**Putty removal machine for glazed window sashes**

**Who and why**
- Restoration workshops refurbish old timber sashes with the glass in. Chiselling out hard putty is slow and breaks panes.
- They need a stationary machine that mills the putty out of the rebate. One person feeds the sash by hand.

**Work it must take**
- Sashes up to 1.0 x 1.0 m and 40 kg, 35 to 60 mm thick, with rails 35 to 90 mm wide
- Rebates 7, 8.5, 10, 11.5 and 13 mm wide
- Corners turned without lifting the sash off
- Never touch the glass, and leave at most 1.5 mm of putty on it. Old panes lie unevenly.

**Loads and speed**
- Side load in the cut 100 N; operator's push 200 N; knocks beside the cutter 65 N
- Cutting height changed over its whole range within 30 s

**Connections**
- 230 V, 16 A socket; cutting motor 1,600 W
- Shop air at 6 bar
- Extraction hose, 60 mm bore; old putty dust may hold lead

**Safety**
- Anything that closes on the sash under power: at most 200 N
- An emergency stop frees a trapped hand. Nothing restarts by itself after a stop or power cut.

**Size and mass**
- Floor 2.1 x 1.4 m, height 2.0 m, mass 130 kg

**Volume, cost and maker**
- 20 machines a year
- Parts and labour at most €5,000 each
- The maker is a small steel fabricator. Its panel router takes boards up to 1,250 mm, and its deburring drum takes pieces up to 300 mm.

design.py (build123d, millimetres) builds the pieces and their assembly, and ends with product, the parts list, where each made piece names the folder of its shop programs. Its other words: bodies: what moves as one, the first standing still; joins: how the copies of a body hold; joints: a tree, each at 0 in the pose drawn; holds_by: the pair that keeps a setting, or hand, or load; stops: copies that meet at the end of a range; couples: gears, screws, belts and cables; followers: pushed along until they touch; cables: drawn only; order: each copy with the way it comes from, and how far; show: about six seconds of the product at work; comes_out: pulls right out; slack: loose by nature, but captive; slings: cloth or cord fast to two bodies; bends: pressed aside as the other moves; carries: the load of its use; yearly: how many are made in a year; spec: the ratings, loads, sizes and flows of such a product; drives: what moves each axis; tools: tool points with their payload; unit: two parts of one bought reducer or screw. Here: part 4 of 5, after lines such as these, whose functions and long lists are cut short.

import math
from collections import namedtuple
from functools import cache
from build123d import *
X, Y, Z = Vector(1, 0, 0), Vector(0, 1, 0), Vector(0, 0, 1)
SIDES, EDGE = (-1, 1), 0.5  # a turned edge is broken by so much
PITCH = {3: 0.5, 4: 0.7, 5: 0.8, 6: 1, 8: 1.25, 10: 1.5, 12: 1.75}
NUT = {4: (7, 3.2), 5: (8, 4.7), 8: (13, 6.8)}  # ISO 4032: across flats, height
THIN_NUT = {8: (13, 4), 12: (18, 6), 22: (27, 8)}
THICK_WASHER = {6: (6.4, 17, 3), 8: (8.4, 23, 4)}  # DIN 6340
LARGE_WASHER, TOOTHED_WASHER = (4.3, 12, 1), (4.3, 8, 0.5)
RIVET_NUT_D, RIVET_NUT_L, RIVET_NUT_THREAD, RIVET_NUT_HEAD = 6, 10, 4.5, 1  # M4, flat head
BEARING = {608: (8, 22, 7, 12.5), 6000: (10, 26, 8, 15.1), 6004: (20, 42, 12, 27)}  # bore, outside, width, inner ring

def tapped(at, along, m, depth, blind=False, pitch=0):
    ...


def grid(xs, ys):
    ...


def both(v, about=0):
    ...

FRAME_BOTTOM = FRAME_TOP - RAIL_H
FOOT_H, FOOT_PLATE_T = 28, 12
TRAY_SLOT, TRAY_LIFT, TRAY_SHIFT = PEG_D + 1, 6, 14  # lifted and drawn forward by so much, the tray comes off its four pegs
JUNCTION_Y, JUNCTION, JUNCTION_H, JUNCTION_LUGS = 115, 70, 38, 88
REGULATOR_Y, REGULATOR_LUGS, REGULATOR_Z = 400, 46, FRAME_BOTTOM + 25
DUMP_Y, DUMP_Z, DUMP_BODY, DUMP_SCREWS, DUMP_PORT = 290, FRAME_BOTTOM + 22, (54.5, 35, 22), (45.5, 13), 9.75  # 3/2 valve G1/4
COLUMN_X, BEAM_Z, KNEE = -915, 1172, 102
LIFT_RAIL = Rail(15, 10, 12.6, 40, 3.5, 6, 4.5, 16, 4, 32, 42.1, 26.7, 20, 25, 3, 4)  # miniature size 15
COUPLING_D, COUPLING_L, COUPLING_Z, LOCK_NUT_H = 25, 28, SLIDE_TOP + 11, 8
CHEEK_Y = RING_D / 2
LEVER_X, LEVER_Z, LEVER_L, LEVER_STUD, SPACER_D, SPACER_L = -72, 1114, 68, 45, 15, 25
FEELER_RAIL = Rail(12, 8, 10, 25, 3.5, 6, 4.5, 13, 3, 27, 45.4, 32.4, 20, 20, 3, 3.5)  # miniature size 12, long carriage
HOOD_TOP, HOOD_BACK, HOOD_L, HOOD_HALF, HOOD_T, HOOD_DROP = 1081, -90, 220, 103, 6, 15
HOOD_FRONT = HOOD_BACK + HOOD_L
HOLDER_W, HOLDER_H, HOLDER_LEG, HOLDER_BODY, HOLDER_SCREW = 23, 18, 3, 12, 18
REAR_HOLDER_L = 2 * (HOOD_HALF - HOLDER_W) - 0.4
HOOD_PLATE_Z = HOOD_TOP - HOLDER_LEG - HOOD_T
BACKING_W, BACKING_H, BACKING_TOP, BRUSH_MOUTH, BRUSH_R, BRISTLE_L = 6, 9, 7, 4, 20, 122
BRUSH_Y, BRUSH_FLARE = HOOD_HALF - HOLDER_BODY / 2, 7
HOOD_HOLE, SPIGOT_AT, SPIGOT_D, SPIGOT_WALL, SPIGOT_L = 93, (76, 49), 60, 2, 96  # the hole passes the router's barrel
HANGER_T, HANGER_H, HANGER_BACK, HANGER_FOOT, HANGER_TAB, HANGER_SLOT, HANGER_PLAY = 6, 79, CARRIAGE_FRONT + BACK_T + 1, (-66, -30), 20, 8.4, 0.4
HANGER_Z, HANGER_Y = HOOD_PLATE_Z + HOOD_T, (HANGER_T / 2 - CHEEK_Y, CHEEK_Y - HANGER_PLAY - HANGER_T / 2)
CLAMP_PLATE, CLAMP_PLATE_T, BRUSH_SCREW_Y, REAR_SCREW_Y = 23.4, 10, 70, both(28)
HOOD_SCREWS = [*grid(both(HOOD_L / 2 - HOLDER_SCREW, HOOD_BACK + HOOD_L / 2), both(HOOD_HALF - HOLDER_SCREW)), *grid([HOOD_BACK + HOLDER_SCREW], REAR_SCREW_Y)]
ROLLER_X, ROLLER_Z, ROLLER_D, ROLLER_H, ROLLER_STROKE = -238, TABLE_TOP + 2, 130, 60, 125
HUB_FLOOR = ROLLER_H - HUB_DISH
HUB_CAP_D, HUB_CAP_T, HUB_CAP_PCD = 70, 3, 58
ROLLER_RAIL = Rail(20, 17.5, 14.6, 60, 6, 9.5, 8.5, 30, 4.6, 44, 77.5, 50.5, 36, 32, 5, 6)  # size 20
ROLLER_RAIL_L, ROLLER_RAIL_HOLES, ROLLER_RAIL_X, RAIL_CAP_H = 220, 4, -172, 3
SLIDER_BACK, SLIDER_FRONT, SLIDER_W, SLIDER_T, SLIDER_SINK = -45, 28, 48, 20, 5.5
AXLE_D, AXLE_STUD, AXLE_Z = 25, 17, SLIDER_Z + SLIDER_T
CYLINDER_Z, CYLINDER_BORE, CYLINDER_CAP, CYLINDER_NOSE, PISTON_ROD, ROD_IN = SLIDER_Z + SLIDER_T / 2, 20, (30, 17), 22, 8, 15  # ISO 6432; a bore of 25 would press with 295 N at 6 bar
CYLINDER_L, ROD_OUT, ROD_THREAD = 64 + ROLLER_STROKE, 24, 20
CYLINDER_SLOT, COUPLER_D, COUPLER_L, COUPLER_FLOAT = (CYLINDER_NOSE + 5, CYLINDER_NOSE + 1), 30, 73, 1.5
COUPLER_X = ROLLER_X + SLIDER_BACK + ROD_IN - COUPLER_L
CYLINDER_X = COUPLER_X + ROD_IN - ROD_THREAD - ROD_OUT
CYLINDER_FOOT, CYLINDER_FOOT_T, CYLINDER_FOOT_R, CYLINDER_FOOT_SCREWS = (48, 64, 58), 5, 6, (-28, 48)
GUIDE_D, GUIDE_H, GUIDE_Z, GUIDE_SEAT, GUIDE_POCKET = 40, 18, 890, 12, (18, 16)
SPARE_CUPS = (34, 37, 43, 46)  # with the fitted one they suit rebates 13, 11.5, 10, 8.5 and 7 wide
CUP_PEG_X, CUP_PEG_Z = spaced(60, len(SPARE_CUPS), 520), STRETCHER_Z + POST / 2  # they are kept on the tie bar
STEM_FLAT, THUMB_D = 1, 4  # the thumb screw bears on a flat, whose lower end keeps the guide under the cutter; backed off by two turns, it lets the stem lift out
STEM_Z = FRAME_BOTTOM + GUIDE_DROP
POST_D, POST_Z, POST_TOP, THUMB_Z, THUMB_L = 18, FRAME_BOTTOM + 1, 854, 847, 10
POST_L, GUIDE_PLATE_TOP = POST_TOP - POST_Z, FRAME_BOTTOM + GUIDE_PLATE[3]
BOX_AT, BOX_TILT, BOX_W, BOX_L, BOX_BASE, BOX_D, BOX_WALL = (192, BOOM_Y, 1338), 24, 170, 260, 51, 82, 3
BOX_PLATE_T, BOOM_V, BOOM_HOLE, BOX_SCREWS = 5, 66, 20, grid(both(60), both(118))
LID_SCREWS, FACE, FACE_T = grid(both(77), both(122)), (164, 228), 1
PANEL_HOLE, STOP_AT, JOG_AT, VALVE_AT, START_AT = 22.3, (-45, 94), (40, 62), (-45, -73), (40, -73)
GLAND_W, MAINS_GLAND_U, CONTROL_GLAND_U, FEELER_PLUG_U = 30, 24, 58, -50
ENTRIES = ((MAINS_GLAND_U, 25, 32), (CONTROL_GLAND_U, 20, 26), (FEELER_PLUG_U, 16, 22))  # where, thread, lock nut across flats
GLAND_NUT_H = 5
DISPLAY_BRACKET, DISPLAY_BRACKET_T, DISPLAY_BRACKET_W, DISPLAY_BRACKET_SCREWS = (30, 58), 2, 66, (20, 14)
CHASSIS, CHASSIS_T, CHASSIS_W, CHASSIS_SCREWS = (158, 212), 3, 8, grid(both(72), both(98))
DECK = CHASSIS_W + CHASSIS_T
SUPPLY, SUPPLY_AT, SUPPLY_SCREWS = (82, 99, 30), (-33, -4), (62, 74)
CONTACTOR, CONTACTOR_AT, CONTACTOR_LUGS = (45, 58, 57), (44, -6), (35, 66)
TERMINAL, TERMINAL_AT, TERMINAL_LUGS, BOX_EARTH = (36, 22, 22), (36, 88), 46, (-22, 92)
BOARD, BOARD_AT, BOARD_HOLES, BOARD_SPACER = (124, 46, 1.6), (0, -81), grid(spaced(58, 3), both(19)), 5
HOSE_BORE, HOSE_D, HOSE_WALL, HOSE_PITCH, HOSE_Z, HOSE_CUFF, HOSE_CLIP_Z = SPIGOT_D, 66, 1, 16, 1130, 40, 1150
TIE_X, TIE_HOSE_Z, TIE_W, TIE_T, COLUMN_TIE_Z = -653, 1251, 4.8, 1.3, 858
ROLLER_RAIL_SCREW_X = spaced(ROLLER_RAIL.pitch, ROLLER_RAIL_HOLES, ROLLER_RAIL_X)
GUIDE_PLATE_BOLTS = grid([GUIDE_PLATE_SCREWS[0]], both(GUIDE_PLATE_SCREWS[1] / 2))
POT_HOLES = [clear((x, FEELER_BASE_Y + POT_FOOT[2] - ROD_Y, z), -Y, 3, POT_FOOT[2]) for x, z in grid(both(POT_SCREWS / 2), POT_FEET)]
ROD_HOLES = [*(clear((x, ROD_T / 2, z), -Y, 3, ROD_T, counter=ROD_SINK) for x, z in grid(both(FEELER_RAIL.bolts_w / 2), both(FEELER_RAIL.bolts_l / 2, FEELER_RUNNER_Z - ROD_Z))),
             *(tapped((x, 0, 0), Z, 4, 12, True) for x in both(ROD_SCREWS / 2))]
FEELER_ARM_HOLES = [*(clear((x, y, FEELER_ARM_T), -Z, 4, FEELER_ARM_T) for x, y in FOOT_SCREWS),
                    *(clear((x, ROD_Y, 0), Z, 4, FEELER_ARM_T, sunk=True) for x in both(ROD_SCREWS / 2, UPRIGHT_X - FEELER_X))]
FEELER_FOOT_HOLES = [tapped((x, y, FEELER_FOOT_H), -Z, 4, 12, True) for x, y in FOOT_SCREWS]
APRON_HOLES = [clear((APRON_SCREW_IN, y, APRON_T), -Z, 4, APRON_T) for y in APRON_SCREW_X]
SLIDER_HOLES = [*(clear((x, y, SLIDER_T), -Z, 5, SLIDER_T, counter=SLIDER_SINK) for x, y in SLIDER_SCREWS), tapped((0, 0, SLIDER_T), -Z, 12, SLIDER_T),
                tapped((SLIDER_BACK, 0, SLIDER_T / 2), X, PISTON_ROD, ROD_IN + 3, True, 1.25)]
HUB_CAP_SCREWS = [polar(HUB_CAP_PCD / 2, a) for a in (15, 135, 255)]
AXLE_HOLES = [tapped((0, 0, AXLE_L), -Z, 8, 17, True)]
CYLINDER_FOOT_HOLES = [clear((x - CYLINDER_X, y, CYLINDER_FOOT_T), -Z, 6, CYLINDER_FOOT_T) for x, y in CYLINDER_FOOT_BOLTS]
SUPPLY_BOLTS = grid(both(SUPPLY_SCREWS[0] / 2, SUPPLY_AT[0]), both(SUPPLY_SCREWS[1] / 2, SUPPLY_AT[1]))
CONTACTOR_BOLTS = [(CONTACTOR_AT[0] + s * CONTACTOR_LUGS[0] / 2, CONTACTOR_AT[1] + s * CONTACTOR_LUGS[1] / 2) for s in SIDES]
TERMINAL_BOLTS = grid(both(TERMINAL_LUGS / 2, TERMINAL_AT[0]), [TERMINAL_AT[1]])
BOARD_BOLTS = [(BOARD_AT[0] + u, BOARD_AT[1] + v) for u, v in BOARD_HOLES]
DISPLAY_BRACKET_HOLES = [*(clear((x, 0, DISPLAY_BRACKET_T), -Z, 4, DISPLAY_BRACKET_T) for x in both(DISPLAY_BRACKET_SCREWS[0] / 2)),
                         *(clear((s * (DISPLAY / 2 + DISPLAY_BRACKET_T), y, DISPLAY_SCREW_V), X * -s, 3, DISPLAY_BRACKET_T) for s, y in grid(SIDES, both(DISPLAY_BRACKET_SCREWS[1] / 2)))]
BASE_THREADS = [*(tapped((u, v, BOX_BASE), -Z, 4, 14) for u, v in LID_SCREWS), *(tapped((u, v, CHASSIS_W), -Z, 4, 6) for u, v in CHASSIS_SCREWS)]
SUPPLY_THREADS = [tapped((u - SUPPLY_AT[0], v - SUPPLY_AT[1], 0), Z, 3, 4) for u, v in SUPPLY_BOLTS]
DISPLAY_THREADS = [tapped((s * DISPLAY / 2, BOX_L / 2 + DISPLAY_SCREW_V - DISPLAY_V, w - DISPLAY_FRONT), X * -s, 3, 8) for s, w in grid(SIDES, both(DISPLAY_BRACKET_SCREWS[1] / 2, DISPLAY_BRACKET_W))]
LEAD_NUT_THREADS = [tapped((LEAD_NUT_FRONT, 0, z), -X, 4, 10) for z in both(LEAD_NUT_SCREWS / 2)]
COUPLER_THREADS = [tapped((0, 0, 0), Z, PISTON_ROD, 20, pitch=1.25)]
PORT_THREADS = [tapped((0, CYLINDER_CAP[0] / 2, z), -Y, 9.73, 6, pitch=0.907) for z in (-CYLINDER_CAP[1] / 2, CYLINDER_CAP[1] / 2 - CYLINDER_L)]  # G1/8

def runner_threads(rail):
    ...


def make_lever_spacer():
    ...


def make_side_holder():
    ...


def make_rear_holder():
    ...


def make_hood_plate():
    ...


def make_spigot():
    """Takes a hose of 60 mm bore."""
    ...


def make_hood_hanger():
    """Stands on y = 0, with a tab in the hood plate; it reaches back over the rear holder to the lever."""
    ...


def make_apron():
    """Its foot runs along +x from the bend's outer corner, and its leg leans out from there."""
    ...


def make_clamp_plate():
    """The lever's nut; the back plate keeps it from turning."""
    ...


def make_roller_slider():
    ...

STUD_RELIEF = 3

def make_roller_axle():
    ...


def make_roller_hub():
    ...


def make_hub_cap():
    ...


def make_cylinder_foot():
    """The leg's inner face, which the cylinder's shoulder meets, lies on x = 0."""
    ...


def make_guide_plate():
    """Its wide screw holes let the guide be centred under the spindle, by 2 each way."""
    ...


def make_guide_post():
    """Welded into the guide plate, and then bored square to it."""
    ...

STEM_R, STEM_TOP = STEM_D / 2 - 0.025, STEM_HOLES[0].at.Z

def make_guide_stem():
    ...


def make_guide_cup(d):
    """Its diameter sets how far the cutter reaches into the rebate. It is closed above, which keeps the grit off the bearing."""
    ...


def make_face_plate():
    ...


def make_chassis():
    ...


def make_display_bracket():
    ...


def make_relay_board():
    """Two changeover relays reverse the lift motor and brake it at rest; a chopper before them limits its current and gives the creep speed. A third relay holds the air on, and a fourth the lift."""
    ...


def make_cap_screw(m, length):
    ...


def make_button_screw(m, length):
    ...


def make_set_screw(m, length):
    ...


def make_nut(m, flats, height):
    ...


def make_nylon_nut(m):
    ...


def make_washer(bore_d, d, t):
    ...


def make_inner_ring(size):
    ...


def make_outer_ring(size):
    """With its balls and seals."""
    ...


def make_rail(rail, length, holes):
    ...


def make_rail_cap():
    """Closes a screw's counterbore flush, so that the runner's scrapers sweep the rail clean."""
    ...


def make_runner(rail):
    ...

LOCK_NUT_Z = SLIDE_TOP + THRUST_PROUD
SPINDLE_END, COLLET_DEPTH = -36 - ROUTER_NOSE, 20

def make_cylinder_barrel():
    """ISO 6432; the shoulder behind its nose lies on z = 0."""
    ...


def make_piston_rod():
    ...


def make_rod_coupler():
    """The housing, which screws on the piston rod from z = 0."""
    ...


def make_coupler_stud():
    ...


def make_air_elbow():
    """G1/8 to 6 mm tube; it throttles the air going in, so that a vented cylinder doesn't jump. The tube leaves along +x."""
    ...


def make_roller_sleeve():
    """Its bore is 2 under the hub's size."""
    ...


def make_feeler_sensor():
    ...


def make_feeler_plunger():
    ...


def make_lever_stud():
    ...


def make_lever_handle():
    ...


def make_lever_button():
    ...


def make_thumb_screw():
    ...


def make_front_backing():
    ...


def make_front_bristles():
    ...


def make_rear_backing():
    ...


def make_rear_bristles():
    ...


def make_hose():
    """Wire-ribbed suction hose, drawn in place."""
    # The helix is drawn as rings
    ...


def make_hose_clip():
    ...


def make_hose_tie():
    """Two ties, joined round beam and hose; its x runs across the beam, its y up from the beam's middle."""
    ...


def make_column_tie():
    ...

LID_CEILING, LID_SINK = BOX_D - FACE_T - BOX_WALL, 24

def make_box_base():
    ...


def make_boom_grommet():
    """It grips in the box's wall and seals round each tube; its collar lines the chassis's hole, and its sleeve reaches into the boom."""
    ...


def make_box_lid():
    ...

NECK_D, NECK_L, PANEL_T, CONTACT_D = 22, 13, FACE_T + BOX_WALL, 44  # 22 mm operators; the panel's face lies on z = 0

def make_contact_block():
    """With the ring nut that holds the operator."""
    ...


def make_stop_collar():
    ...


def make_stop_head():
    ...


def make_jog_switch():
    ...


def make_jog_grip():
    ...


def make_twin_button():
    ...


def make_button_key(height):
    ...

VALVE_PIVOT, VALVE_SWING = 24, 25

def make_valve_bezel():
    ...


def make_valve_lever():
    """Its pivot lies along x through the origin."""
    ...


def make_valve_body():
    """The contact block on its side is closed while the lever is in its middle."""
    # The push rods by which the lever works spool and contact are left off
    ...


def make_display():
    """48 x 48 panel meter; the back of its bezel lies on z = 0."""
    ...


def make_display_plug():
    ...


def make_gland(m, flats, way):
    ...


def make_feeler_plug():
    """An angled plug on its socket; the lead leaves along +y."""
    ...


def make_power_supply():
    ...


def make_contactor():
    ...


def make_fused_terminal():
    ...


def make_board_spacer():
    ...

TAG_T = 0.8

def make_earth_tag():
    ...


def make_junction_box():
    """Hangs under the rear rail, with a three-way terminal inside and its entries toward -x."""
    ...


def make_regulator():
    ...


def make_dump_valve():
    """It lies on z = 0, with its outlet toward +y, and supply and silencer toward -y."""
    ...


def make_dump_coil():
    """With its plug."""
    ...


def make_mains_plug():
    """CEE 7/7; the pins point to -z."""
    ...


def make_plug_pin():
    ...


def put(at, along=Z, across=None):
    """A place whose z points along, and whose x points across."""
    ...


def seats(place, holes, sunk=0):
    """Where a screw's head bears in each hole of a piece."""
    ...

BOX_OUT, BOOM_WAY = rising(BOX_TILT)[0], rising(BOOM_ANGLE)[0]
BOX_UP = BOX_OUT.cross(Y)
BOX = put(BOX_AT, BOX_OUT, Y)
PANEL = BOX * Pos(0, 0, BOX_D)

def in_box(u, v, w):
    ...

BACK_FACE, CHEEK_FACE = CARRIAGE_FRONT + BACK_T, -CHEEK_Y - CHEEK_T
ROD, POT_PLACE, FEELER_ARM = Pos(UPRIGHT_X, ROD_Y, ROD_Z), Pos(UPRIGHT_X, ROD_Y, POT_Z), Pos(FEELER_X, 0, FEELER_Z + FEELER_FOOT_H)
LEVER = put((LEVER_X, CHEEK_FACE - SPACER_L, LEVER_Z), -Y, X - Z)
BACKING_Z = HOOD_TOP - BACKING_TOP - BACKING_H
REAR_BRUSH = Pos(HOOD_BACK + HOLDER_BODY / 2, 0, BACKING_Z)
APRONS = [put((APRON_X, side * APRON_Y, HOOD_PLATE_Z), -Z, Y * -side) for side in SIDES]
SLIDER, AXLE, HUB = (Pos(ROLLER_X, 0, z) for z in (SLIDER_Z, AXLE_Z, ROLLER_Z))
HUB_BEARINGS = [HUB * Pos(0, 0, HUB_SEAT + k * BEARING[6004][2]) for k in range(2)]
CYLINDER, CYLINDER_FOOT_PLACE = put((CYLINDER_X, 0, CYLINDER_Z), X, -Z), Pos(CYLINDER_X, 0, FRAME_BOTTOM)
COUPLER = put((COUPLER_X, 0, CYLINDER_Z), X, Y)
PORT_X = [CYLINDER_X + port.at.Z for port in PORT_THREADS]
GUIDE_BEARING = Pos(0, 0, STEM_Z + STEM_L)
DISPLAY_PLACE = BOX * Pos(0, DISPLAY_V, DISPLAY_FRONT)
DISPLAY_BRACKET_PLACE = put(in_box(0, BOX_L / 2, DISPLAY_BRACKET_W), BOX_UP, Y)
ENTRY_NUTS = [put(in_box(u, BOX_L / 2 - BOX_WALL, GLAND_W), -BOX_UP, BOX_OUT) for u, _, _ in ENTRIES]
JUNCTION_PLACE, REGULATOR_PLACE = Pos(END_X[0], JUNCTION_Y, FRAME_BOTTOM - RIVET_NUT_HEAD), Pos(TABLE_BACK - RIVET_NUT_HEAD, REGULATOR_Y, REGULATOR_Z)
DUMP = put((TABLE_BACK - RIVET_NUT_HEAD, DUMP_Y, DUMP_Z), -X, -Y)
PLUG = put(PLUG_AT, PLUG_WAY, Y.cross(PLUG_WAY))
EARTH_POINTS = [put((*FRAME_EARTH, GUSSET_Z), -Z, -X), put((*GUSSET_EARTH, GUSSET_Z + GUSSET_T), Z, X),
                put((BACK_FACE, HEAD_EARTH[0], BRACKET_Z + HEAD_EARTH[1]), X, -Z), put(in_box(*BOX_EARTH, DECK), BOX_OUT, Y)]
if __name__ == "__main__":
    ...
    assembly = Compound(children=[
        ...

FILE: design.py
        *[place * make_button_screw(4, 16) for place in seats(FEELER_ARM, FEELER_ARM_HOLES[:2])],  # Feeler foot screw
        POT_PLACE * make_feeler_sensor(),  # Feeler sensor-1
        POT_PLACE * make_feeler_plunger(),  # Feeler plunger-1
        *[place * make_cap_screw(3, 8) for place in seats(POT_PLACE, POT_HOLES)],  # Feeler sensor screw
        Pos(0, 0, HOOD_PLATE_Z) * make_hood_plate(),  # Hood plate-1
        Pos(*SPIGOT_AT, HOOD_PLATE_Z + HOOD_T) * make_spigot(),  # Spigot-1
        *[put((x, s * HOOD_HALF, HOOD_TOP), X * s, Y * s) * make_side_holder() for s, x in zip(SIDES, (HOOD_FRONT, HOOD_BACK))],  # Side holder
        put((HOOD_BACK, -REAR_HOLDER_L / 2, HOOD_TOP), Y, -X) * make_rear_holder(),  # Rear holder-1
        *[Pos(x, y, HOOD_TOP) * make_button_screw(4, 8) for x, y in HOOD_SCREWS],  # Holder screw
        Pos(0, 0, BACKING_Z) * make_front_backing(),  # Front brush backing-1
        Pos(0, 0, BACKING_Z) * make_front_bristles(),  # Front bristles-1
        REAR_BRUSH * make_rear_backing(),  # Rear brush backing-1
        REAR_BRUSH * make_rear_bristles(),  # Rear bristles-1
        *[Pos(x, y, HOOD_TOP - BACKING_TOP + 6) * make_set_screw(4, 6) for x, y in (*grid([HOOD_BACK + HOOD_L / 2], both(BRUSH_Y)), (HOOD_BACK + HOLDER_BODY / 2, BRUSH_SCREW_Y))],  # Brush set screw
        *[put((0, y + HANGER_T / 2, HANGER_Z), -Y, X) * make_hood_hanger() for y in HANGER_Y],  # Hood hanger
        *[place * make_apron() for place in APRONS],  # Apron
        *[seat * make_button_screw(4, 6) for place in APRONS for seat in seats(place, APRON_HOLES)],  # Apron screw
        put((LEVER_X, HANGER_T - CHEEK_Y, LEVER_Z), Y, X) * make_clamp_plate(),  # Clamp plate-1
        put((LEVER_X, CHEEK_FACE, LEVER_Z), -Y) * make_lever_spacer(),  # Lever spacer-1
        LEVER * make_lever_stud(),  # Lever stud-1
        LEVER * make_lever_handle(),  # Lever handle-1
        LEVER * make_lever_button(),  # Lever button-1
        Pos(0, 0, 0) * make_hose(),  # Hose-1
        Pos(*SPIGOT_AT, HOSE_CLIP_Z) * make_hose_clip(),  # Hose clip-1
        put((TIE_X, 0, BEAM_Z), X, Y) * make_hose_tie(),  # Hose tie-1
        Pos(COLUMN_X, 0, COLUMN_TIE_Z) * make_column_tie(),  # Column tie-1
        Pos(ROLLER_RAIL_X, 0, FRAME_BOTTOM) * make_rail(ROLLER_RAIL, ROLLER_RAIL_L, ROLLER_RAIL_HOLES),  # Roller rail-1
        *[Pos(x, 0, FRAME_BOTTOM + ROLLER_RAIL.h - ROLLER_RAIL.sink) * make_cap_screw(5, 20) for x in ROLLER_RAIL_SCREW_X],  # Roller rail screw
        *[Pos(x, 0, FRAME_BOTTOM + ROLLER_RAIL.h) * make_rail_cap() for x in ROLLER_RAIL_SCREW_X],  # Rail cap
        Pos(ROLLER_X, 0, FRAME_BOTTOM) * make_runner(ROLLER_RAIL),  # Roller runner-1
        SLIDER * make_roller_slider(),  # Roller slider-1
        *[place * make_cap_screw(5, 20) for place in seats(SLIDER, SLIDER_HOLES[:4])],  # Slider screw
        AXLE * make_roller_axle(),  # Roller axle-1
        *[place * make_inner_ring(6004) for place in HUB_BEARINGS],  # Roller bearing inner
        *[place * make_outer_ring(6004) for place in HUB_BEARINGS],  # Roller bearing outer
        HUB * Pos(0, 0, HUB_FLOOR) * make_washer(*THICK_WASHER[8]),  # Axle washer-1
        HUB * Pos(0, 0, HUB_FLOOR + THICK_WASHER[8][2]) * make_button_screw(8, 16),  # Axle screw-1
        HUB * make_roller_hub(),  # Roller hub-1
        HUB * make_roller_sleeve(),  # Roller sleeve-1
        HUB * Pos(0, 0, HUB_FLOOR) * make_hub_cap(),  # Hub cap-1
        *[HUB * Pos(x, y, HUB_FLOOR + HUB_CAP_T) * make_cap_screw(4, 12) for x, y in HUB_CAP_SCREWS],  # Hub screw
        CYLINDER_FOOT_PLACE * make_cylinder_foot(),  # Cylinder foot-1
        *[place * make_cap_screw(6, 16) for place in seats(CYLINDER_FOOT_PLACE, CYLINDER_FOOT_HOLES)],  # Cylinder foot screw
        CYLINDER * make_cylinder_barrel(),  # Cylinder barrel-1
        CYLINDER * make_piston_rod(),  # Piston rod-1
        put((CYLINDER_X + CYLINDER_FOOT_T, 0, CYLINDER_Z), X, Y) * make_nut(CYLINDER_NOSE, *THIN_NUT[CYLINDER_NOSE]),  # Cylinder nut-1
        *[put((x, 0, CYLINDER_Z), -X, Y) * make_nut(PISTON_ROD, *THIN_NUT[PISTON_ROD]) for x in (COUPLER_X, ROLLER_X + SLIDER_BACK)],  # Rod nut
        COUPLER * make_rod_coupler(),  # Rod coupler-1
        COUPLER * make_coupler_stud(),  # Coupler stud-1
        *[put((x, CYLINDER_CAP[0] / 2, CYLINDER_Z), Y, -X) * make_air_elbow() for x in PORT_X],  # Air elbow

        REGULATOR_PLACE * make_regulator(),  # Regulator-1
        *[REGULATOR_PLACE * put((-2, y, 0), -X) * make_button_screw(4, 16) for y in both(REGULATOR_LUGS / 2)],  # Regulator screw
        DUMP * make_dump_valve(),  # Dump valve-1
        DUMP * make_dump_coil(),  # Dump coil-1
        *[DUMP * Pos(x, DUMP_SCREWS[1], DUMP_BODY[2]) * make_cap_screw(4, 35) for x in both(DUMP_SCREWS[0] / 2)],  # Dump valve screw
        Pos(0, 0, FRAME_BOTTOM) * make_guide_plate(),  # Guide plate-1
        *[Pos(x, y, GUIDE_PLATE_TOP) * make_washer(*THICK_WASHER[6]) for x, y in GUIDE_PLATE_BOLTS],  # Guide washer
        *[Pos(x, y, GUIDE_PLATE_TOP + THICK_WASHER[6][2]) * make_cap_screw(6, 25) for x, y in GUIDE_PLATE_BOLTS],  # Guide plate screw
        Pos(0, 0, POST_Z) * make_guide_post(),  # Guide post-1
        put((STEM_R - STEM_FLAT + THUMB_L, 0, THUMB_Z), X) * make_thumb_screw(),  # Thumb screw-1
        Pos(0, 0, STEM_Z) * make_guide_stem(),  # Guide stem-1
        GUIDE_BEARING * make_inner_ring(608),  # Guide bearing inner-1
        GUIDE_BEARING * make_outer_ring(608),  # Guide bearing outer-1
        GUIDE_BEARING * Pos(0, 0, BEARING[608][2]) * make_washer(*LARGE_WASHER),  # Stem washer-1
        GUIDE_BEARING * Pos(0, 0, BEARING[608][2] + LARGE_WASHER[2]) * make_button_screw(4, 8),  # Stem screw-1
        Pos(0, 0, GUIDE_Z) * make_guide_cup(GUIDE_D),  # Guide cup-1
        Pos(CUP_PEG_X[0], 0, CUP_PEG_Z) * make_guide_cup(SPARE_CUPS[0]),  # Spare cup 34-1
        Pos(CUP_PEG_X[1], 0, CUP_PEG_Z) * make_guide_cup(SPARE_CUPS[1]),  # Spare cup 37-1
        Pos(CUP_PEG_X[2], 0, CUP_PEG_Z) * make_guide_cup(SPARE_CUPS[2]),  # Spare cup 43-1
        Pos(CUP_PEG_X[3], 0, CUP_PEG_Z) * make_guide_cup(SPARE_CUPS[3]),  # Spare cup 46-1
        BOX * make_box_base(),  # Box base-1
        *[BOX * Pos(u, v, BOX_WALL) * make_button_screw(5, 16) for u, v in BOX_SCREWS],  # Box screw
        *[BOX * put((u, v, -BOX_PLATE_T), -Z) * make_nylon_nut(5) for u, v in BOX_SCREWS],  # Box nut
        BOX * make_boom_grommet(),  # Boom grommet-1
        BOX * make_box_lid(),  # Box lid-1
        *[BOX * Pos(u, v, BOX_D - LID_SINK) * make_cap_screw(4, 16) for u, v in LID_SCREWS],  # Lid screw
        PANEL * Pos(0, 0, -FACE_T) * make_face_plate(),  # Face plate-1
        PANEL * Pos(*STOP_AT) * make_stop_collar(),  # Stop collar-1
        PANEL * Pos(*STOP_AT) * make_stop_head(),  # Stop head-1
        PANEL * Pos(*JOG_AT) * make_jog_switch(),  # Jog switch-1
        PANEL * Pos(*JOG_AT) * make_jog_grip(),  # Jog grip-1
        PANEL * Pos(*START_AT) * make_twin_button(),  # Twin button-1
        PANEL * Pos(*START_AT) * Pos(0, 17, 15) * make_button_key(3),  # Start key-1
        PANEL * Pos(*START_AT) * Pos(0, -17, 15) * make_button_key(6),  # Off key-1
        PANEL * Pos(*STOP_AT) * make_contact_block(),  # Stop contacts-1
        PANEL * Pos(*JOG_AT) * make_contact_block(),  # Jog contacts-1
        PANEL * Pos(*START_AT) * make_contact_block(),  # Start contacts-1
        PANEL * Pos(*VALVE_AT) * make_valve_bezel(),  # Valve bezel-1
        PANEL * Pos(*VALVE_AT, VALVE_PIVOT) * make_valve_lever(),  # Valve lever-1
        PANEL * Pos(*VALVE_AT) * make_valve_body(),  # Valve body-1
        DISPLAY_BRACKET_PLACE * make_display_bracket(),  # Display bracket-1
        *[place * make_button_screw(4, 10) for place in seats(DISPLAY_BRACKET_PLACE, DISPLAY_BRACKET_HOLES[:2])],  # Display bracket screw
        *[put(in_box(u, BOX_L / 2 - BOX_WALL, DISPLAY_BRACKET_W), -BOX_UP) * make_nut(4, *NUT[4]) for u in both(DISPLAY_BRACKET_SCREWS[0] / 2)],  # Display bracket nut
        DISPLAY_PLACE * make_display(),  # Display-1
        DISPLAY_PLACE * make_display_plug(),  # Display plug-1
        *[place * make_button_screw(3, 8) for place in seats(DISPLAY_BRACKET_PLACE, DISPLAY_BRACKET_HOLES[2:])],  # Display screw
        put(in_box(MAINS_GLAND_U, BOX_L / 2, GLAND_W), BOX_UP, BOX_OUT) * make_gland(25, 30, 18),  # Mains gland-1
        put(in_box(CONTROL_GLAND_U, BOX_L / 2, GLAND_W), BOX_UP, BOX_OUT) * make_gland(20, 25, 14),  # Control gland-1
        put(in_box(FEELER_PLUG_U, BOX_L / 2, GLAND_W), BOX_UP, Y) * make_feeler_plug(),  # Feeler plug-1
        ENTRY_NUTS[0] * make_nut(*ENTRIES[0][1:], GLAND_NUT_H),  # Mains gland nut-1
        ENTRY_NUTS[1] * make_nut(*ENTRIES[1][1:], GLAND_NUT_H),  # Control gland nut-1
        ENTRY_NUTS[2] * make_nut(*ENTRIES[2][1:], GLAND_NUT_H),  # Feeler plug nut-1
        BOX * Pos(0, 0, CHASSIS_W) * make_chassis(),  # Chassis-1
        *[BOX * Pos(u, v, DECK) * make_button_screw(4, 8) for u, v in CHASSIS_SCREWS],  # Chassis screw
        BOX * Pos(*SUPPLY_AT, DECK) * make_power_supply(),  # Power supply-1
        *[BOX * put((u, v, CHASSIS_W), -Z) * make_button_screw(3, 6) for u, v in SUPPLY_BOLTS],  # Supply screw
        BOX * Pos(*CONTACTOR_AT, DECK) * make_contactor(),  # Contactor-1
        BOX * Pos(*TERMINAL_AT, DECK) * make_fused_terminal(),  # Fused terminal-1
        *[BOX * Pos(u, v, DECK + 3) * make_button_screw(3, 6) for u, v in CONTACTOR_BOLTS + TERMINAL_BOLTS],  # Switchgear screw
        BOX * Pos(*BOARD_AT, DECK + BOARD_SPACER) * make_relay_board(),  # Relay board-1
        *[BOX * Pos(u, v, DECK) * make_board_spacer() for u, v in BOARD_BOLTS],  # Board spacer
        *[BOX * Pos(u, v, DECK + BOARD_SPACER + BOARD[2]) * make_button_screw(3, 10) for u, v in BOARD_BOLTS],  # Board screw
        JUNCTION_PLACE * make_junction_box(),  # Junction box-1
        *[JUNCTION_PLACE * put((0, y, -3), -Z) * make_button_screw(4, 16) for y in both(JUNCTION_LUGS / 2)],  # Junction screw
        *[place * make_washer(*TOOTHED_WASHER) for place in EARTH_POINTS],  # Earth washer
        *[place * Pos(0, 0, TOOTHED_WASHER[2]) * make_earth_tag() for place in EARTH_POINTS],  # Earth tag
        *[place * Pos(0, 0, TAG_T + TOOTHED_WASHER[2]) * make_button_screw(4, 6) for place in EARTH_POINTS[:3]],  # Earth screw
        EARTH_POINTS[3] * Pos(0, 0, TAG_T + TOOTHED_WASHER[2]) * make_button_screw(4, 8),  # Chassis earth screw-1
        EARTH_POINTS[3] * put((0, 0, -CHASSIS_T), -Z) * make_nut(4, *NUT[4]),  # Chassis earth nut-1
        PLUG * make_mains_plug(),  # Mains plug-1
        *[PLUG * Pos(x, 0, 0) * make_plug_pin() for x in both(9.5)],  # Plug pin
    ])


# ---- The product ----
STEEL, ALUMINIUM, PROFILE, STAINLESS = "mild steel S235", "aluminium 6061-T6", "aluminium 6063-T6", "stainless steel 303"
BLACK, BLACK_PLASTIC, GREY_PLASTIC, RED_PLASTIC = "#171717 paint", "#1b1b1c plastic", "#d9d7cb plastic", "#d8352c plastic"
ROUTER_UNIT = "router motor 230 V 1600 W, 10000 to 25000 rpm, soft start, barrel 88.9, collet 12"
GEARMOTOR_UNIT = "DC gear motor 24 V 30 W, 3000 rpm, spur gearbox 30:1, 2.1 N m at 1.6 A"
SCREW_UNIT = "rolled lead screw Tr16 x 4, 380 long, ends turned, with bronze block nut"
LIFT_GUIDE_UNIT = "preloaded linear ball guide, miniature size 15, rail 320 with two carriages of 4.6 kN"
ROLLER_GUIDE_UNIT = "linear ball guide, size 20, rail 220 with one carriage of 17.8 kN, double seals and steel scrapers"
FEELER_GUIDE_UNIT = "linear ball guide, miniature size 12, rail 100 with one long carriage of 3.72 kN, without preload"
COUPLER_UNIT = "self-aligning rod coupler M8 x 1.25, floats 1.5 each way and tilts 4 degrees, 2.5 kN"
CYLINDER_UNIT = "round air cylinder ISO 6432 20 x 125 with rod scraper, 188 N at 6 bar"
DUMP_UNIT = "pneumatic solenoid valve 3/2, G1/4, 24 V DC 3 W, closed at rest, with push-in fittings and silencer"
POT_UNIT, VALVE_UNIT = "linear potentiometer 50 mm, 5 kilohm, probe with return spring of 2.5 to 4 N, with mounting feet", "hand lever air valve 4/3 with detent, 22 mm panel, 6 mm push-in"
VALVE_BODY_UNIT = "air valve body 4/3 with piped exhaust, middle-position switch 1 A and ring nut for 22 mm operators, 6 mm push-in, 10 bar"
LEVER_UNIT, BOX_UNIT = "adjustable clamping lever M8 x 45 with release button", "ABS V0 enclosure 260 x 170 x 82 with brass inserts, holes cut to order"
STOP_UNIT, JOG_UNIT = "twist-release emergency stop for a 22 mm hole, head 40, 2 NC, 3 A", "jog switch for a 22 mm hole, up-0-down with spring return, 2 NO, 3 A"
TWIN_UNIT, DISPLAY_UNIT = "twin on-off push button for a 22 mm hole, 1 NO and 1 NC, 3 A", "panel meter 48 x 48, 24 V 3 W, potentiometer input, 25 readings a second, four set-point relays 1 A"
PLUG_UNIT = "European mains plug CEE 7/7, 16 A, cord 3 x 1.5 mm2"
FRONT_BRUSH_UNIT, REAR_BRUSH_UNIT = "strip brush, steel back 6 x 9, bristles 120, 660 long, bent to a U", "strip brush, steel back 6 x 9, bristles 60, 176 long"


BRIGHT_SCREWS = ("Band screw", "Bracket screw", "Striker screw", "Holder screw", "Buffer screw", "Hub screw", "Axle screw", "Feeler base screw", "Top bolt", "Bottom bolt",
                 "Lid screw", "Earth screw", "Chassis earth screw")


def threads(holes):
    return [{"male": False, "d": h.d, "pitch": h.pitch, "from": list(h.at), "to": list(h.at + h.along * h.depth)} for h in holes if h.pitch]


def male(d, pitch, z0, z1):
    return [{"male": True, "d": d, "pitch": pitch, "from": [0, 0, z0], "to": [0, 0, z1]}]


def made(material, finish, *names):
    return {name: {"folder": name.lower().replace(" ", "_"), "material": material, "finish": finish} for name in names}


def standard(size, *names):
    return {name: {"bought": size, **({"finish": "zinc steel"} if name in BRIGHT_SCREWS else {})} for name in names}


def unit(name, material, finish, grams, thread=None, **more):
    return {"bought": name, "material": material, "finish": finish, "grams": grams, **({"threads": thread} if thread else {}), **more}


NECK_THREAD, RING_THREAD = male(NECK_D, 1.5, -NECK_L, -1), threads([tapped((0, 0, -PANEL_T), -Z, NECK_D, NECK_L + 1 - PANEL_T, pitch=1.5)])
SPARE_CUP_NAMES = [f"Spare cup {d}" for d in SPARE_CUPS]
PIECES = {
    **made("plywood", "#e8a317 paint", "Table top", "Table leaf"),
    **made(STEEL, BLACK, "Side rail", "Rear rail", "Cross rail", "Stringer", "Tray peg", "Leg", "Stretcher", "Tie bar", "Foot plate", "Lower arm", "Tapping bar", "Arm cap", "Column", "Knee", "Beam", "Brace", "Head plate",
           "Gusset", "Boom", "Boom stub", "Box plate", "Back plate", "Near cheek", "Far cheek", "Clamp ring", "Band"),
    "Cup peg": {"folder": "tray_peg", "material": STEEL, "finish": BLACK},
    **made("steel DC01", BLACK, "Chip tray", "Apron", "Display bracket"),
    **made(STEEL, "zinc steel", "Striker", "Clamp plate", "Cylinder foot", "Hub cap"),
    **made("galvanised steel DX51D", "zinc steel", "Chassis"),
    **made("free-cutting steel 11SMnPb30", "zinc steel", "Lever spacer", "Roller axle"),
    **made(STEEL, "blackened steel", "Guide plate", "Guide post"),
    **made("alloy steel 42CrMo4", "nickel", "Guide stem"),
    **made(STAINLESS, "stainless steel", "Guide cup", *SPARE_CUP_NAMES),
    **made(ALUMINIUM, "aluminium", "Top block", "Bottom block", "Carriage", "Coupling housing", "Sensor plate", "Roller slider", "Roller hub", "Feeler base", "Feeler rod"),
    **made(PROFILE, "aluminium", "Slide body", "Upright", "Side holder", "Rear holder", "Spigot"),
    **made("aluminium 5052-H32", "aluminium", "Hood plate", "Hood hanger", "Feeler arm"),
    **made("aluminium 5052-H32", "#f2f0ea paint", "Name plate"),
    **made("acetal (POM)", "white plastic", "Feeler foot"),
    **made("ABS", "#e3cf3a plastic", "Face plate"),
    **made("FR4", "green", "Relay board"),
    **standard("ISO10642 M4x8", "Feeler base screw"), **standard("ISO10642 M4x12", "Block screw"), **standard("ISO10642 M4x14", "Upright screw"),
    **standard("TAPPING 3.5x9.5", "Table screw"), **standard("ISO10642 M4x16", "Feeler arm screw"), **standard("ISO10642 M5x10", "Band screw"),
    **standard("ISO4762 M3x8", "Feeler rail screw", "Feeler rod screw", "Feeler sensor screw"),
    **standard("ISO4762 M3x10", "Lift rail screw"), **standard("ISO4762 M3x16", "Runner screw"), **standard("ISO4762 M4x10", "Striker screw"),
    **standard("ISO4762 M4x12", "Sensor plate screw", "Lead nut screw", "Hub screw"), **standard("ISO4762 M4x16", "Lid screw"), **standard("ISO4762 M4x45", "Housing screw"),
    **standard("ISO4762 M4x35", "Dump valve screw"), **standard("ISO4762 M4x65", "Gearmotor bolt"), **standard("ISO4762 M5x20", "Roller rail screw", "Slider screw", "Clamp screw"),
    **standard("ISO4762 M6x16", "Cylinder foot screw"), **standard("ISO4762 M6x25", "Guide plate screw"), **standard("ISO4762 M8x20", "Bracket screw"),
    **standard("ISO4762 M8x55", "Bottom bolt"), **standard("ISO4762 M8x60", "Top bolt"),
    **standard("ISO7380 M3x6", "Supply screw", "Switchgear screw"), **standard("ISO7380 M3x8", "Display screw", "Buffer screw"), **standard("ISO7380 M3x10", "Board screw"),
    **standard("ISO7380 M4x6", "Earth screw", "Apron screw"), **standard("ISO7380 M4x8", "Chassis screw", "Chassis earth screw", "Holder screw", "Stem screw"),
    **standard("ISO7380 M4x10", "Display bracket screw"), **standard("ISO7380 M4x16", "Junction screw", "Regulator screw", "Feeler foot screw"),
    **standard("ISO7380 M5x16", "Box screw"), **standard("ISO7380 M8x16", "Axle screw"),
    **standard("ISO4026 M3x4", "Sensor set screw"), **standard("ISO4026 M4x6", "Brush set screw"),
    **standard("ISO2338 4x16", "Feeler stop"), **standard("ISO2338 5x12", "Seat pin"), **standard("ISO2338 6x12", "Hood pin"), **standard("ISO2338 8x14", "Striker pin"),
    **standard("ISO4032 M4", "Gearmotor nut", "Display bracket nut", "Chassis earth nut"), **standard("ISO7040 M5", "Box nut"), **standard("ISO7040 M8", "Slide nut"),
    **standard("ISO4035 M8", "Rod nut"), **standard("ISO4035 M12", "Foot nut"), **standard("ISO7089 M8", "Slide washer", "Bracket washer"),
    **standard("BEARING 6000", "Thrust bearing inner", "Thrust bearing outer"), **standard("BEARING 6004", "Roller bearing inner", "Roller bearing outer"),
    **standard("BEARING 608", "Tail bearing inner", "Tail bearing outer", "Guide bearing inner", "Guide bearing outer"),
    "Axle washer": unit("hardened clamping washer DIN 6340 M8", "steel", "zinc steel", 11),
    "Guide washer": unit("hardened clamping washer DIN 6340 M6", "steel", "zinc steel", 5),
    "Rivet nut": unit("blind rivet nut M4, flat head, sheet 0.5-3, steel", "steel", "zinc steel", 1.4, threads([tapped((0, 0, -RIVET_NUT_L), Z, 4, RIVET_NUT_THREAD)])),
    "Screw lock nut": unit("bearing lock nut M10 x 1 with set screw, 16 square", "steel", "blackened steel", 10, threads([tapped((0, 0, 0), Z, 10, LOCK_NUT_H, pitch=1)])),
    "Slide shim": unit("laminated peel shim 8.4 x 22 x 2, layers of 0.05", "stainless steel", "stainless steel", 5),
    "Rubber buffer": unit("rubber foot 22 x 8 with moulded-in steel washer, screw hole M3", "rubber", "#1b1b1c rubber", 4),
    "Rail cap": unit("closing cap for the screw holes of a size 20 rail", "acetal (POM)", "green plastic", 0.3),
    "Stem washer": unit("large washer ISO 7093 M4", "steel", "zinc steel", 1),
    "Levelling foot": unit("rigid machine foot M12 x 50, steel base 50", "steel", "zinc steel", 84, male(12, PITCH[12], FOOT_H, FOOT_H + 50)),
    "Tube plug": unit("tube end plug for tube 60 x 40 x 1-2.5", "polyethylene", BLACK_PLASTIC, 14),
    "Lift rail": unit(LIFT_GUIDE_UNIT, "bearing steel", "ground steel", 340),
    "Lift runner": unit(LIFT_GUIDE_UNIT, "bearing steel", "ground steel", 59, threads(runner_threads(LIFT_RAIL))),
    "Roller rail": unit(ROLLER_GUIDE_UNIT, "bearing steel", "ground steel", 486),
    "Roller runner": unit(ROLLER_GUIDE_UNIT, "bearing steel", "ground steel", 300, threads(runner_threads(ROLLER_RAIL))),
    "Lead screw": unit(SCREW_UNIT, "steel C45", "blackened steel", 440, male(10, 1, LOCK_NUT_Z - 1, LOCK_NUT_Z + LOCK_NUT_H)),
    "Lead nut": unit(SCREW_UNIT, "bronze", "bronze", 160, threads(LEAD_NUT_THREADS)),
    "Coupling": unit("beam coupling 25 x 28 with clamp hubs, bores 8 and 8 with flats, 3 N m", "aluminium", "aluminium", 32),
    "Gearbox": unit(GEARMOTOR_UNIT, "aluminium", "#626262 paint", 330),
    "Gearbox shaft": unit(GEARMOTOR_UNIT, "steel", "ground steel", 130),
    "Motor flange": unit(GEARMOTOR_UNIT, "aluminium", "#c4c3bb paint", 65),
    "Motor can": unit(GEARMOTOR_UNIT, "steel", "#3c3c3e paint", 520),
    "Motor cap": unit(GEARMOTOR_UNIT, "aluminium", "#c4c3bb paint", 60),
    "Motor armature": unit(GEARMOTOR_UNIT, "steel and copper", "copper", 430),
    "Limit sensor": unit("inductive sensor 6.5 x 45, 24 V, PNP, normally closed, 2 mm, 200 mA", "stainless steel", "stainless steel", 12),
    "Router barrel": unit(ROUTER_UNIT, "aluminium", "chrome", 490),
    "Router cap": unit(ROUTER_UNIT, "PA6-GF30", "#2c4655 plastic", 300),
    "Router grommet": unit(ROUTER_UNIT, "rubber", "#3a3a3a plastic", 5),
    "Router switch": unit(ROUTER_UNIT, "PA6", RED_PLASTIC, 10),
    "Lock lever": unit(ROUTER_UNIT, "PA6", BLACK_PLASTIC, 5),
    "Lock key": unit(ROUTER_UNIT, "PA6", RED_PLASTIC, 3),
    "Router field": unit(ROUTER_UNIT, "steel and copper", "copper", 1150),
    "Router armature": unit(ROUTER_UNIT, "steel and copper", "steel", 975, male(20, 1, SPINDLE_END, SPINDLE_END + 12)),
    "Router nose bearing": unit(ROUTER_UNIT, "bearing steel", "ground steel", 39),
    "Router top bearing": unit(ROUTER_UNIT, "bearing steel", "ground steel", 12),
    "Carbon brush": unit(ROUTER_UNIT, "carbon and brass", "brass", 10),
    "Speed board": unit(ROUTER_UNIT, "FR4", "green plastic", 45),
    "Collet nut": unit("clamp nut M20 x 1 with spring collet for a 12 mm shank", "steel", "blackened steel", 45, threads([tapped((0, 0, -28), -Z, 20, 8, pitch=1)])),
    "Cutter": unit("electroplated diamond cup cutter 60 x 14, shank 12, 80 m/s, to 25400 rpm", "steel and diamond", "nickel", 260),
    "Feeler rail": unit(FEELER_GUIDE_UNIT, "bearing steel", "ground steel", 65),
    "Feeler runner": unit(FEELER_GUIDE_UNIT, "bearing steel", "ground steel", 54, threads(runner_threads(FEELER_RAIL))),
    "Feeler sensor": unit(POT_UNIT, "aluminium", "#2a2a2c paint", 55),
    "Feeler plunger": unit(POT_UNIT, "stainless steel", "stainless steel", 7),
    "Front brush backing": unit(FRONT_BRUSH_UNIT, "steel", "zinc steel", 130),
    "Front bristles": unit(FRONT_BRUSH_UNIT, "PP", "#19191a plastic", 110, flexible=True),
    "Rear brush backing": unit(REAR_BRUSH_UNIT, "steel", "zinc steel", 35),
    "Rear bristles": unit(REAR_BRUSH_UNIT, "PP", "#19191a plastic", 18, flexible=True),
    "Lever stud": unit(LEVER_UNIT, "steel", "zinc steel", 35, male(8, PITCH[8], 0, -LEVER_STUD)),
    "Lever handle": unit(LEVER_UNIT, "PA6-GF30", "#454547 plastic", 14),
    "Lever button": unit(LEVER_UNIT, "PA6", RED_PLASTIC, 1),
    "Hose": unit("polyurethane suction hose with wire helix, 60 bore, 4 m", "TPU", "#d8bf9c plastic", 1500, flexible=True, tube=HOSE_BORE + 2 * HOSE_WALL),
    "Hose clip": unit("worm drive hose clip 50-70", "stainless steel", "stainless steel", 25),
    "Hose tie": unit("two cable ties 4.8 x 250, nylon, 220 N", "PA6", "white plastic", 3, flexible=True),
    "Column tie": unit("cable tie 4.8 x 370, nylon, 220 N", "PA6", "white plastic", 2, flexible=True),
    "Roller sleeve": unit("polyurethane roller sleeve 130 x 88 x 60, 80 Shore A", "TPU", "#c99a76 plastic", 500),
    "Cylinder barrel": unit(CYLINDER_UNIT, "stainless steel 304 and aluminium", "aluminium", 190, male(CYLINDER_NOSE, 1.5, 0, 20) + threads(PORT_THREADS)),
    "Piston rod": unit(CYLINDER_UNIT, "stainless steel", "chrome", 90, male(PISTON_ROD, 1.25, ROD_OUT, ROD_OUT + ROD_THREAD)),
    "Rod coupler": unit(COUPLER_UNIT, "steel", "zinc steel", 125, threads(COUPLER_THREADS)),
    "Coupler stud": unit(COUPLER_UNIT, "steel", "zinc steel", 55, male(PISTON_ROD, 1.25, COUPLER_L - ROD_THREAD, COUPLER_L)),
    "Cylinder nut": unit("cylinder nose nut M22 x 1.5", "steel", "zinc steel", 16, threads([tapped((0, 0, 0), Z, CYLINDER_NOSE, THIN_NUT[CYLINDER_NOSE][1], pitch=1.5)])),
    "Air elbow": unit("push-in throttle elbow G1/8, meter-in, 6 mm tube, 10 bar", "brass", "nickel", 13, male(9.73, 0.907, 0, -5)),
    "Regulator": unit("filter regulator G1/4 with gauge, bracket and fittings, 0.5 to 8 bar", "zinc and PC", "grey plastic", 260),
    "Dump valve": unit(DUMP_UNIT, "aluminium", "aluminium", 150),
    "Dump coil": unit(DUMP_UNIT, "PA6 over copper", BLACK_PLASTIC, 75),
    "Thumb screw": unit("knurled thumb screw M4 x 10", "steel", "zinc steel", 7, male(THUMB_D, PITCH[THUMB_D], 0, -THUMB_L)),
    "Box base": unit(BOX_UNIT, "ABS V0", GREY_PLASTIC, 270, threads(BASE_THREADS)),
    "Box lid": unit(BOX_UNIT, "ABS V0", GREY_PLASTIC, 220),
    "Stop collar": unit(STOP_UNIT, "PA6", "#f0c814 plastic", 14, NECK_THREAD),
    "Stop head": unit(STOP_UNIT, "PA6", RED_PLASTIC, 14),
    "Jog switch": unit(JOG_UNIT, "PA6", BLACK_PLASTIC, 16, NECK_THREAD),
    "Jog grip": unit(JOG_UNIT, "PA6", RED_PLASTIC, 2),
    "Twin button": unit(TWIN_UNIT, "PA6", BLACK_PLASTIC, 24, NECK_THREAD),
    "Start key": unit(TWIN_UNIT, "PA6", "#1f7a4a plastic", 1),
    "Off key": unit(TWIN_UNIT, "PA6", RED_PLASTIC, 2),
    **{name: unit(bought, "PA6", "grey plastic", 32, RING_THREAD) for name, bought in (("Stop contacts", STOP_UNIT), ("Jog contacts", JOG_UNIT), ("Start contacts", TWIN_UNIT))},
    "Valve bezel": unit(VALVE_UNIT, "PA6", BLACK_PLASTIC, 25, NECK_THREAD),
    "Valve lever": unit(VALVE_UNIT, "PA6", BLACK_PLASTIC, 14),
    "Valve body": unit(VALVE_BODY_UNIT, "aluminium", "aluminium", 100, RING_THREAD),
    "Display": unit(DISPLAY_UNIT, "PC", BLACK_PLASTIC, 90, threads(DISPLAY_THREADS)),
    "Display plug": unit(DISPLAY_UNIT, "PA6", "#77777b plastic", 20),
    "Mains gland": unit("cable gland M25 x 1.5 with a two-hole seal, nylon, IP68", "PA6", BLACK_PLASTIC, 16, male(25, 1.5, 0, -8)),
    "Control gland": unit("cable gland M20 x 1.5 with a five-hole seal, nylon, IP68", "PA6", BLACK_PLASTIC, 10, male(20, 1.5, 0, -8)),
    "Feeler plug": unit("keyed angled plug with panel socket M16, three poles", "PA6", BLACK_PLASTIC, 22, male(16, 1.5, 0, -8)),
    **{f"{name} nut": unit(f"gland lock nut M{m} x 1.5, nylon", "PA6", BLACK_PLASTIC, 2, threads([tapped((0, 0, 0), Z, m, GLAND_NUT_H, pitch=1.5)]))
       for name, (_, m, _) in zip(("Mains gland", "Control gland", "Feeler plug"), ENTRIES)},
    "Power supply": unit("switching power supply 24 V 50 W, 2.2 A, in a vented case", "aluminium", "aluminium", 230, threads(SUPPLY_THREADS)),
    "Contactor": unit("mini contactor 230 V 12 A, three poles and one auxiliary, coil 24 V 3 W with diode", "PA6-GF30 V0", "grey plastic", 220),
    "Fused terminal": unit("terminal block, three poles, with fuse 10 A slow, 250 V", "PA6 V0", "white plastic", 25),
    "Board spacer": unit("nylon spacer 6 x 3.2 x 5", "PA6", "white plastic", 0.2),
    "Earth tag": unit("crimped earthing lug M4", "copper", "tin", 1),
    "Earth washer": unit("toothed lock washer DIN 6798 A, M4", "spring steel", "zinc steel", 0.2),
    "Boom grommet": unit("push-in sleeve grommet for a 20 mm hole, with a seal for four 6 mm tubes, nylon", "PA6", BLACK_PLASTIC, 3),
    "Boom bush": unit("ribbed insert bush for square tube 25 x 25 x 2, bore 17, nylon", "PA6", BLACK_PLASTIC, 3),
    "Junction box": unit("junction box 70 x 70 with three-pole terminal, grommets and cord clamps, 16 A", "PP V0", "grey plastic", 70),
    "Mains plug": unit(PLUG_UNIT, "PVC", BLACK_PLASTIC, 60),
    "Plug pin": unit(PLUG_UNIT, "brass", "nickel", 3),
}
PIECES["Roller axle"]["threads"] = male(12, PITCH[12], -AXLE_STUD, -STUD_RELIEF) + threads(AXLE_HOLES)
PIECES["Roller slider"]["threads"] = threads(SLIDER_HOLES)
PIECES["Feeler rod"]["threads"] = threads(ROD_HOLES)
PIECES["Feeler foot"]["threads"] = threads(FEELER_FOOT_HOLES)


def copies(name, count, first=1):
    return [f"{name}-{k}" for k in range(first, first + count)]


def ones(*names):
    return [f"{name}-1" for name in names]


def joined(how, name, *others):
    return [[name, other, how] for other in others]


ROUTER_STILL = [*ones("Router barrel", "Router cap", "Router grommet", "Router switch", "Lock lever", "Lock key", "Router field", "Router nose bearing", "Router top bearing", "Speed board"), *copies("Carbon brush", 2)]
BODIES = {
    "frame": ones("Table top"),
    "head": [*ones("Carriage", "Lead nut", "Striker", "Striker pin", "Back plate", "Near cheek", "Far cheek", "Clamp ring", "Seat pin", "Clamp screw", "Band", "Upright", "Feeler sensor",
                   "Feeler base", "Feeler base screw", "Feeler rail", "Clamp plate", "Lever spacer", "Lever stud", "Lever handle", "Lever button"), *copies("Lift runner", 4), *copies("Runner screw", 16), *copies("Lead nut screw", 2),
             *copies("Striker screw", 2), *copies("Bracket washer", 4), *copies("Bracket screw", 4), *copies("Band screw", 2), *copies("Upright screw", 2),
             *copies("Feeler rail screw", 4), *copies("Feeler stop", 2), *copies("Feeler sensor screw", 4), *copies("Hood pin", 2), "Earth tag-3", "Earth washer-3", "Earth screw-3"],
    "screw": [*ones("Lead screw", "Screw lock nut", "Coupling", "Gearbox shaft", "Tail bearing inner"), *copies("Thrust bearing inner", 2)],
    "lift armature": ones("Motor armature"),
    "router": ROUTER_STILL,
    "spindle": ones("Router armature", "Collet nut", "Cutter"),
    "hood": [*ones("Hood plate", "Spigot", "Rear holder", "Front brush backing", "Front bristles", "Rear brush backing", "Rear bristles", "Hose", "Hose clip"), *copies("Hood hanger", 2), *copies("Apron", 2),
             *copies("Side holder", 2), *copies("Holder screw", 6), *copies("Apron screw", 6), *copies("Brush set screw", 3)],
    "feeler": [*ones("Feeler runner", "Feeler rod", "Feeler arm", "Feeler foot"), *copies("Feeler rod screw", 4), *copies("Feeler arm screw", 2), *copies("Feeler foot screw", 2)],
    "plunger": ones("Feeler plunger"),
    "slider": [*ones("Roller runner", "Roller slider", "Roller axle", "Axle washer", "Axle screw", "Piston rod", "Rod coupler", "Coupler stud"), *copies("Rod nut", 2),
               *copies("Slider screw", 4), *copies("Roller bearing inner", 2)],
    "roller": [*ones("Roller hub", "Roller sleeve", "Hub cap"), *copies("Hub screw", 3), *copies("Roller bearing outer", 2)],
    "stem": ones("Guide stem", "Guide bearing inner", "Stem washer", "Stem screw"),
    "guide": ones("Guide bearing outer"),
    "cup": ones("Guide cup"),
    "valve lever": ones("Valve lever"),
    "plug": ["Mains plug-1", *copies("Plug pin", 2)],
}

# Welds are MAG fillets and butts, and run all round the ends of stretchers and tie bar; the spigot and the hood's hangers are TIG welded, and the cheeks are welded to the back plate from behind.
# Screws on the slide, head, hood, feeler, roller and guide plate that aren't set by hand get medium thread locker; the earth screws get none.
JOINS = [
    *(join for rail in copies("Side rail", 2) for join in joined("weld", rail, "Rear rail-1", *copies("Cross rail", 2))),
    *joined("weld", "Cross rail-1", *copies("Stringer", 4)), *joined("weld", "Rear rail-1", *copies("Stringer", 2)), *joined("weld", "Cross rail-2", *copies("Stringer", 2, 3)),
    *joined("weld", "Side rail-1", "Leg-1", "Leg-3"), *joined("weld", "Side rail-2", "Leg-2", "Leg-4"), *([f"Leg-{k}", f"Foot plate-{k}", "weld"] for k in range(1, 5)),
    *joined("weld", "Stretcher-1", "Leg-1", "Leg-2", "Tie bar-1"), *joined("weld", "Stretcher-2", "Leg-3", "Leg-4", "Tie bar-1"),
    *joined("weld", "Lower arm-1", "Rear rail-1", "Cross rail-1", "Column-1", "Tapping bar-1", "Arm cap-1"), *joined("weld", "Gusset-1", "Column-1", "Rear rail-1"), *joined("weld", "Knee-1", "Column-1", "Beam-1"),
    *joined("weld", "Beam-1", "Head plate-1", "Brace-1", *copies("Boom stub", 2)), *joined("weld", "Brace-1", "Head plate-1"), *joined("weld", "Boom-1", "Box plate-1", *copies("Boom stub", 2)),
    *joined("press", "Side rail-1", "Tube plug-1", "Tube plug-3"), *joined("press", "Side rail-2", "Tube plug-2", "Tube plug-4"), *joined("glue", "Name plate-1", "Beam-1"),
    *joined("weld", "Back plate-1", "Near cheek-1", "Far cheek-1"), *joined("weld", "Clamp ring-1", "Near cheek-1", "Far cheek-1"),
    *joined("weld", "Guide plate-1", "Guide post-1"), *joined("clamp", "Collet nut-1", "Cutter-1"), *joined("clamp", "Coupling-1", "Lead screw-1", "Gearbox shaft-1"),
    *joined("press", "Lead screw-1", "Tail bearing inner-1"),  # a push fit, in which the screw's tail floats; the balls hold the ring
    *joined("press", "Bottom block-1", "Tail bearing outer-1"), *joined("crimp", "Rear rail-1", *copies("Rivet nut", 6)),
    *([f"Stringer-{k}", f"Tray peg-{k}", "weld"] for k in range(1, 5)), *joined("rests", "Chip tray-1", *copies("Tray peg", 4)), *joined("press", "Roller rail-1", *copies("Rail cap", 4)),
    *joined("press", "Clamp ring-1", "Seat pin-1"), *joined("press", "Far cheek-1", *copies("Hood pin", 2)), *joined("press", "Striker-1", "Striker pin-1"),
    *joined("press", "Roller hub-1", "Roller sleeve-1", *copies("Roller bearing outer", 2)), *joined("press", "Feeler base-1", *copies("Feeler stop", 2)),
    *joined("weld", "Tie bar-1", *copies("Cup peg", 4)), *([cup, "Tie bar-1", "rests"] for cup in ones(*SPARE_CUP_NAMES)),
    *joined("weld", "Hood plate-1", "Spigot-1", *copies("Hood hanger", 2)), *joined("glue", "Face plate-1", "Box lid-1"), *joined("press", "Boom grommet-1", "Box base-1"), *joined("press", "Boom bush-1", "Boom-1"),
    *joined("crimp", "Front brush backing-1", "Front bristles-1"), *joined("crimp", "Rear brush backing-1", "Rear bristles-1"),
    *joined("tie", "Hose tie-1", "Beam-1", "Hose-1"), *joined("tie", "Column tie-1", "Column-1"), *joined("clamp", "Hose clip-1", "Hose-1"), *joined("press", "Hose-1", "Spigot-1"),
]


def step(names, way=Z, travel=40, **more):
    return {"put": ones(names) if isinstance(names, str) and "-" not in names and "@" not in names else [names] if isinstance(names, str) else names, "from": list(way), "travel": travel, **more}


def moved(names, *path):
    return {"put": names, "path": [list(move) for move in path]}


def earthed(k, way):
    return [step(f"Earth {part}-{k}", way) for part in ("washer", "tag", "screw")]


def group(name, *steps):
    return {"group": name, "steps": list(steps)}

ORDER = [
    # The welded frame
    step("Cross rail"), step(copies("Stringer", 4), Z, 60), step(["Rear rail-1", "Cross rail-2"], Z, 80), step(copies("Side rail", 2), Z, 80),
    step(["Tray peg-1", "Tray peg-3"], Y), step(["Tray peg-2", "Tray peg-4"], -Y),
    step(copies("Leg", 4), -Z), step(copies("Foot plate", 4), -Z, 20), step(copies("Stretcher", 2), X, 60), step("Tie bar", Z, 60), step(copies("Cup peg", 4)),
    group("lower arm", step("Lower arm"), step("Tapping bar", X, 490)), step("@lower arm", -Z, 100), step("Arm cap", X), step("Column", -X, 100), step("Gusset", Z, 270), step("Knee", Z, 100), step("Beam", X, 100), step("Head plate", X), step("Brace", Z - X, 60),
    step(copies("Boom stub", 2), Y), step("Boom", Y), step("Box plate", BOX_OUT),
    step(["Tube plug-1", "Tube plug-2"], -X), step(["Tube plug-3", "Tube plug-4"], X), step("Name plate", -Y), step("Boom bush", -BOOM_WAY, 20),
    step(copies("Rivet nut", 2), -Z), step(copies("Rivet nut", 4, 3), -X),
    group("feet", step(copies("Levelling foot", 4)), step(copies("Foot nut", 4), Z, 60)), step("@feet", -Z, 60),
    # Under the table
    step("Roller rail", Z, 100), step(copies("Roller rail screw", 4), Z, 100), step(copies("Rail cap", 4), Z, 100),
    moved(["Roller runner-1"], X * -90, Z * 100), step("Roller slider", Z, 80), step(copies("Slider screw", 4), Z, 80),
    group("cylinder", step(ones("Cylinder barrel", "Piston rod")), step("Cylinder foot", X, 60), step("Cylinder nut", X, 60), step("Rod nut", X),
          step(ones("Rod coupler", "Coupler stud"), X), step("Rod nut-2", X)),
    moved(["@cylinder"], X * -30, Z * 100), step(copies("Cylinder foot screw", 2), Z, 100), moved(copies("Air elbow", 2), Y * 10, Z * 80),
    group("holder", step("Guide plate"), step("Guide post")), step("@holder"), step(copies("Guide washer", 2)), step(copies("Guide plate screw", 2)),
    group("stem", step("Guide stem"), step(ones("Guide bearing inner", "Guide bearing outer")), step("Stem washer"), step("Stem screw")), step("@stem", Z, 50), step("Thumb screw", X, 15),
    moved(["Chip tray-1"], Z * TRAY_LIFT, X * TRAY_SHIFT, Z * -180),
    step("Junction box", -Z), step(copies("Junction screw", 2), -Z), step("Regulator", -X), step(copies("Regulator screw", 2), -X, 15),
    step(ones("Dump valve", "Dump coil"), -X), step(copies("Dump valve screw", 2), -X),
    *earthed(1, -Z), *earthed(2, Z),
    step("Roller axle"), step("Table top", Z, 60), step("Table leaf"), step(copies("Table screw", 12), -Z, 80),
    group("roller", step("Roller hub"), step("Roller sleeve", -Z, 70), step(ones("Roller bearing inner", "Roller bearing outer"), Z, 60), step(["Roller bearing inner-2", "Roller bearing outer-2"], Z, 50),
          step("Hub cap"), step(copies("Hub screw", 3))),
    step("@roller", Z, 50), step("Axle washer"), step("Axle screw"), step(ones("Guide cup", *SPARE_CUP_NAMES)),
    # The slide, built on the bench; each rail is pushed against its rib while its screws are tightened
    group("slide", step("Slide body"), step(copies("Lift rail", 2), X), step(copies("Lift rail screw", 16), X), step(copies("Lift runner", 4), Z, 250),
          step("Bottom block", X), step(ones("Tail bearing inner", "Tail bearing outer"), Z, 15), moved(ones("Lead screw", "Lead nut"), Z * 11, X * 60), step("Top block", Z, 60),
          step(copies("Block screw", 2), -Y), step(copies("Block screw", 2, 3), Y),
          step(ones("Thrust bearing inner", "Thrust bearing outer"), Z, 50), step(["Thrust bearing inner-2", "Thrust bearing outer-2"]), step("Screw lock nut"),
          step("Carriage", X), step(copies("Runner screw", 16), X), step(copies("Lead nut screw", 2), X), step("Striker", -Y), step(copies("Striker screw", 2), -Y), step("Striker pin", X),
          step("Coupling housing", Z, 50), step(copies("Housing screw", 4), Z, 60), step("Coupling"),
          step(ones("Gearbox", "Gearbox shaft", "Motor flange", "Motor can", "Motor cap", "Motor armature")), step(["Gearmotor nut-1", "Gearmotor nut-3"], -Y, 15),
          step(["Gearmotor nut-2", "Gearmotor nut-4"], Y, 15), step(copies("Gearmotor bolt", 4), Z, 170),
          step(copies("Sensor plate", 2), -Y), step(copies("Sensor plate screw", 4), -Y), step(copies("Limit sensor", 2), -X, 50), step(copies("Sensor set screw", 2), -Y),
          step("Rubber buffer", -Y), step("Buffer screw", -Y)),
    step(copies("Slide shim", 4), X, 15), step("@slide", X), step([*copies("Top bolt", 2), *copies("Bottom bolt", 2)], X, 80), step(copies("Slide washer", 4), -X, 15), step(copies("Slide nut", 4), -X, 15),
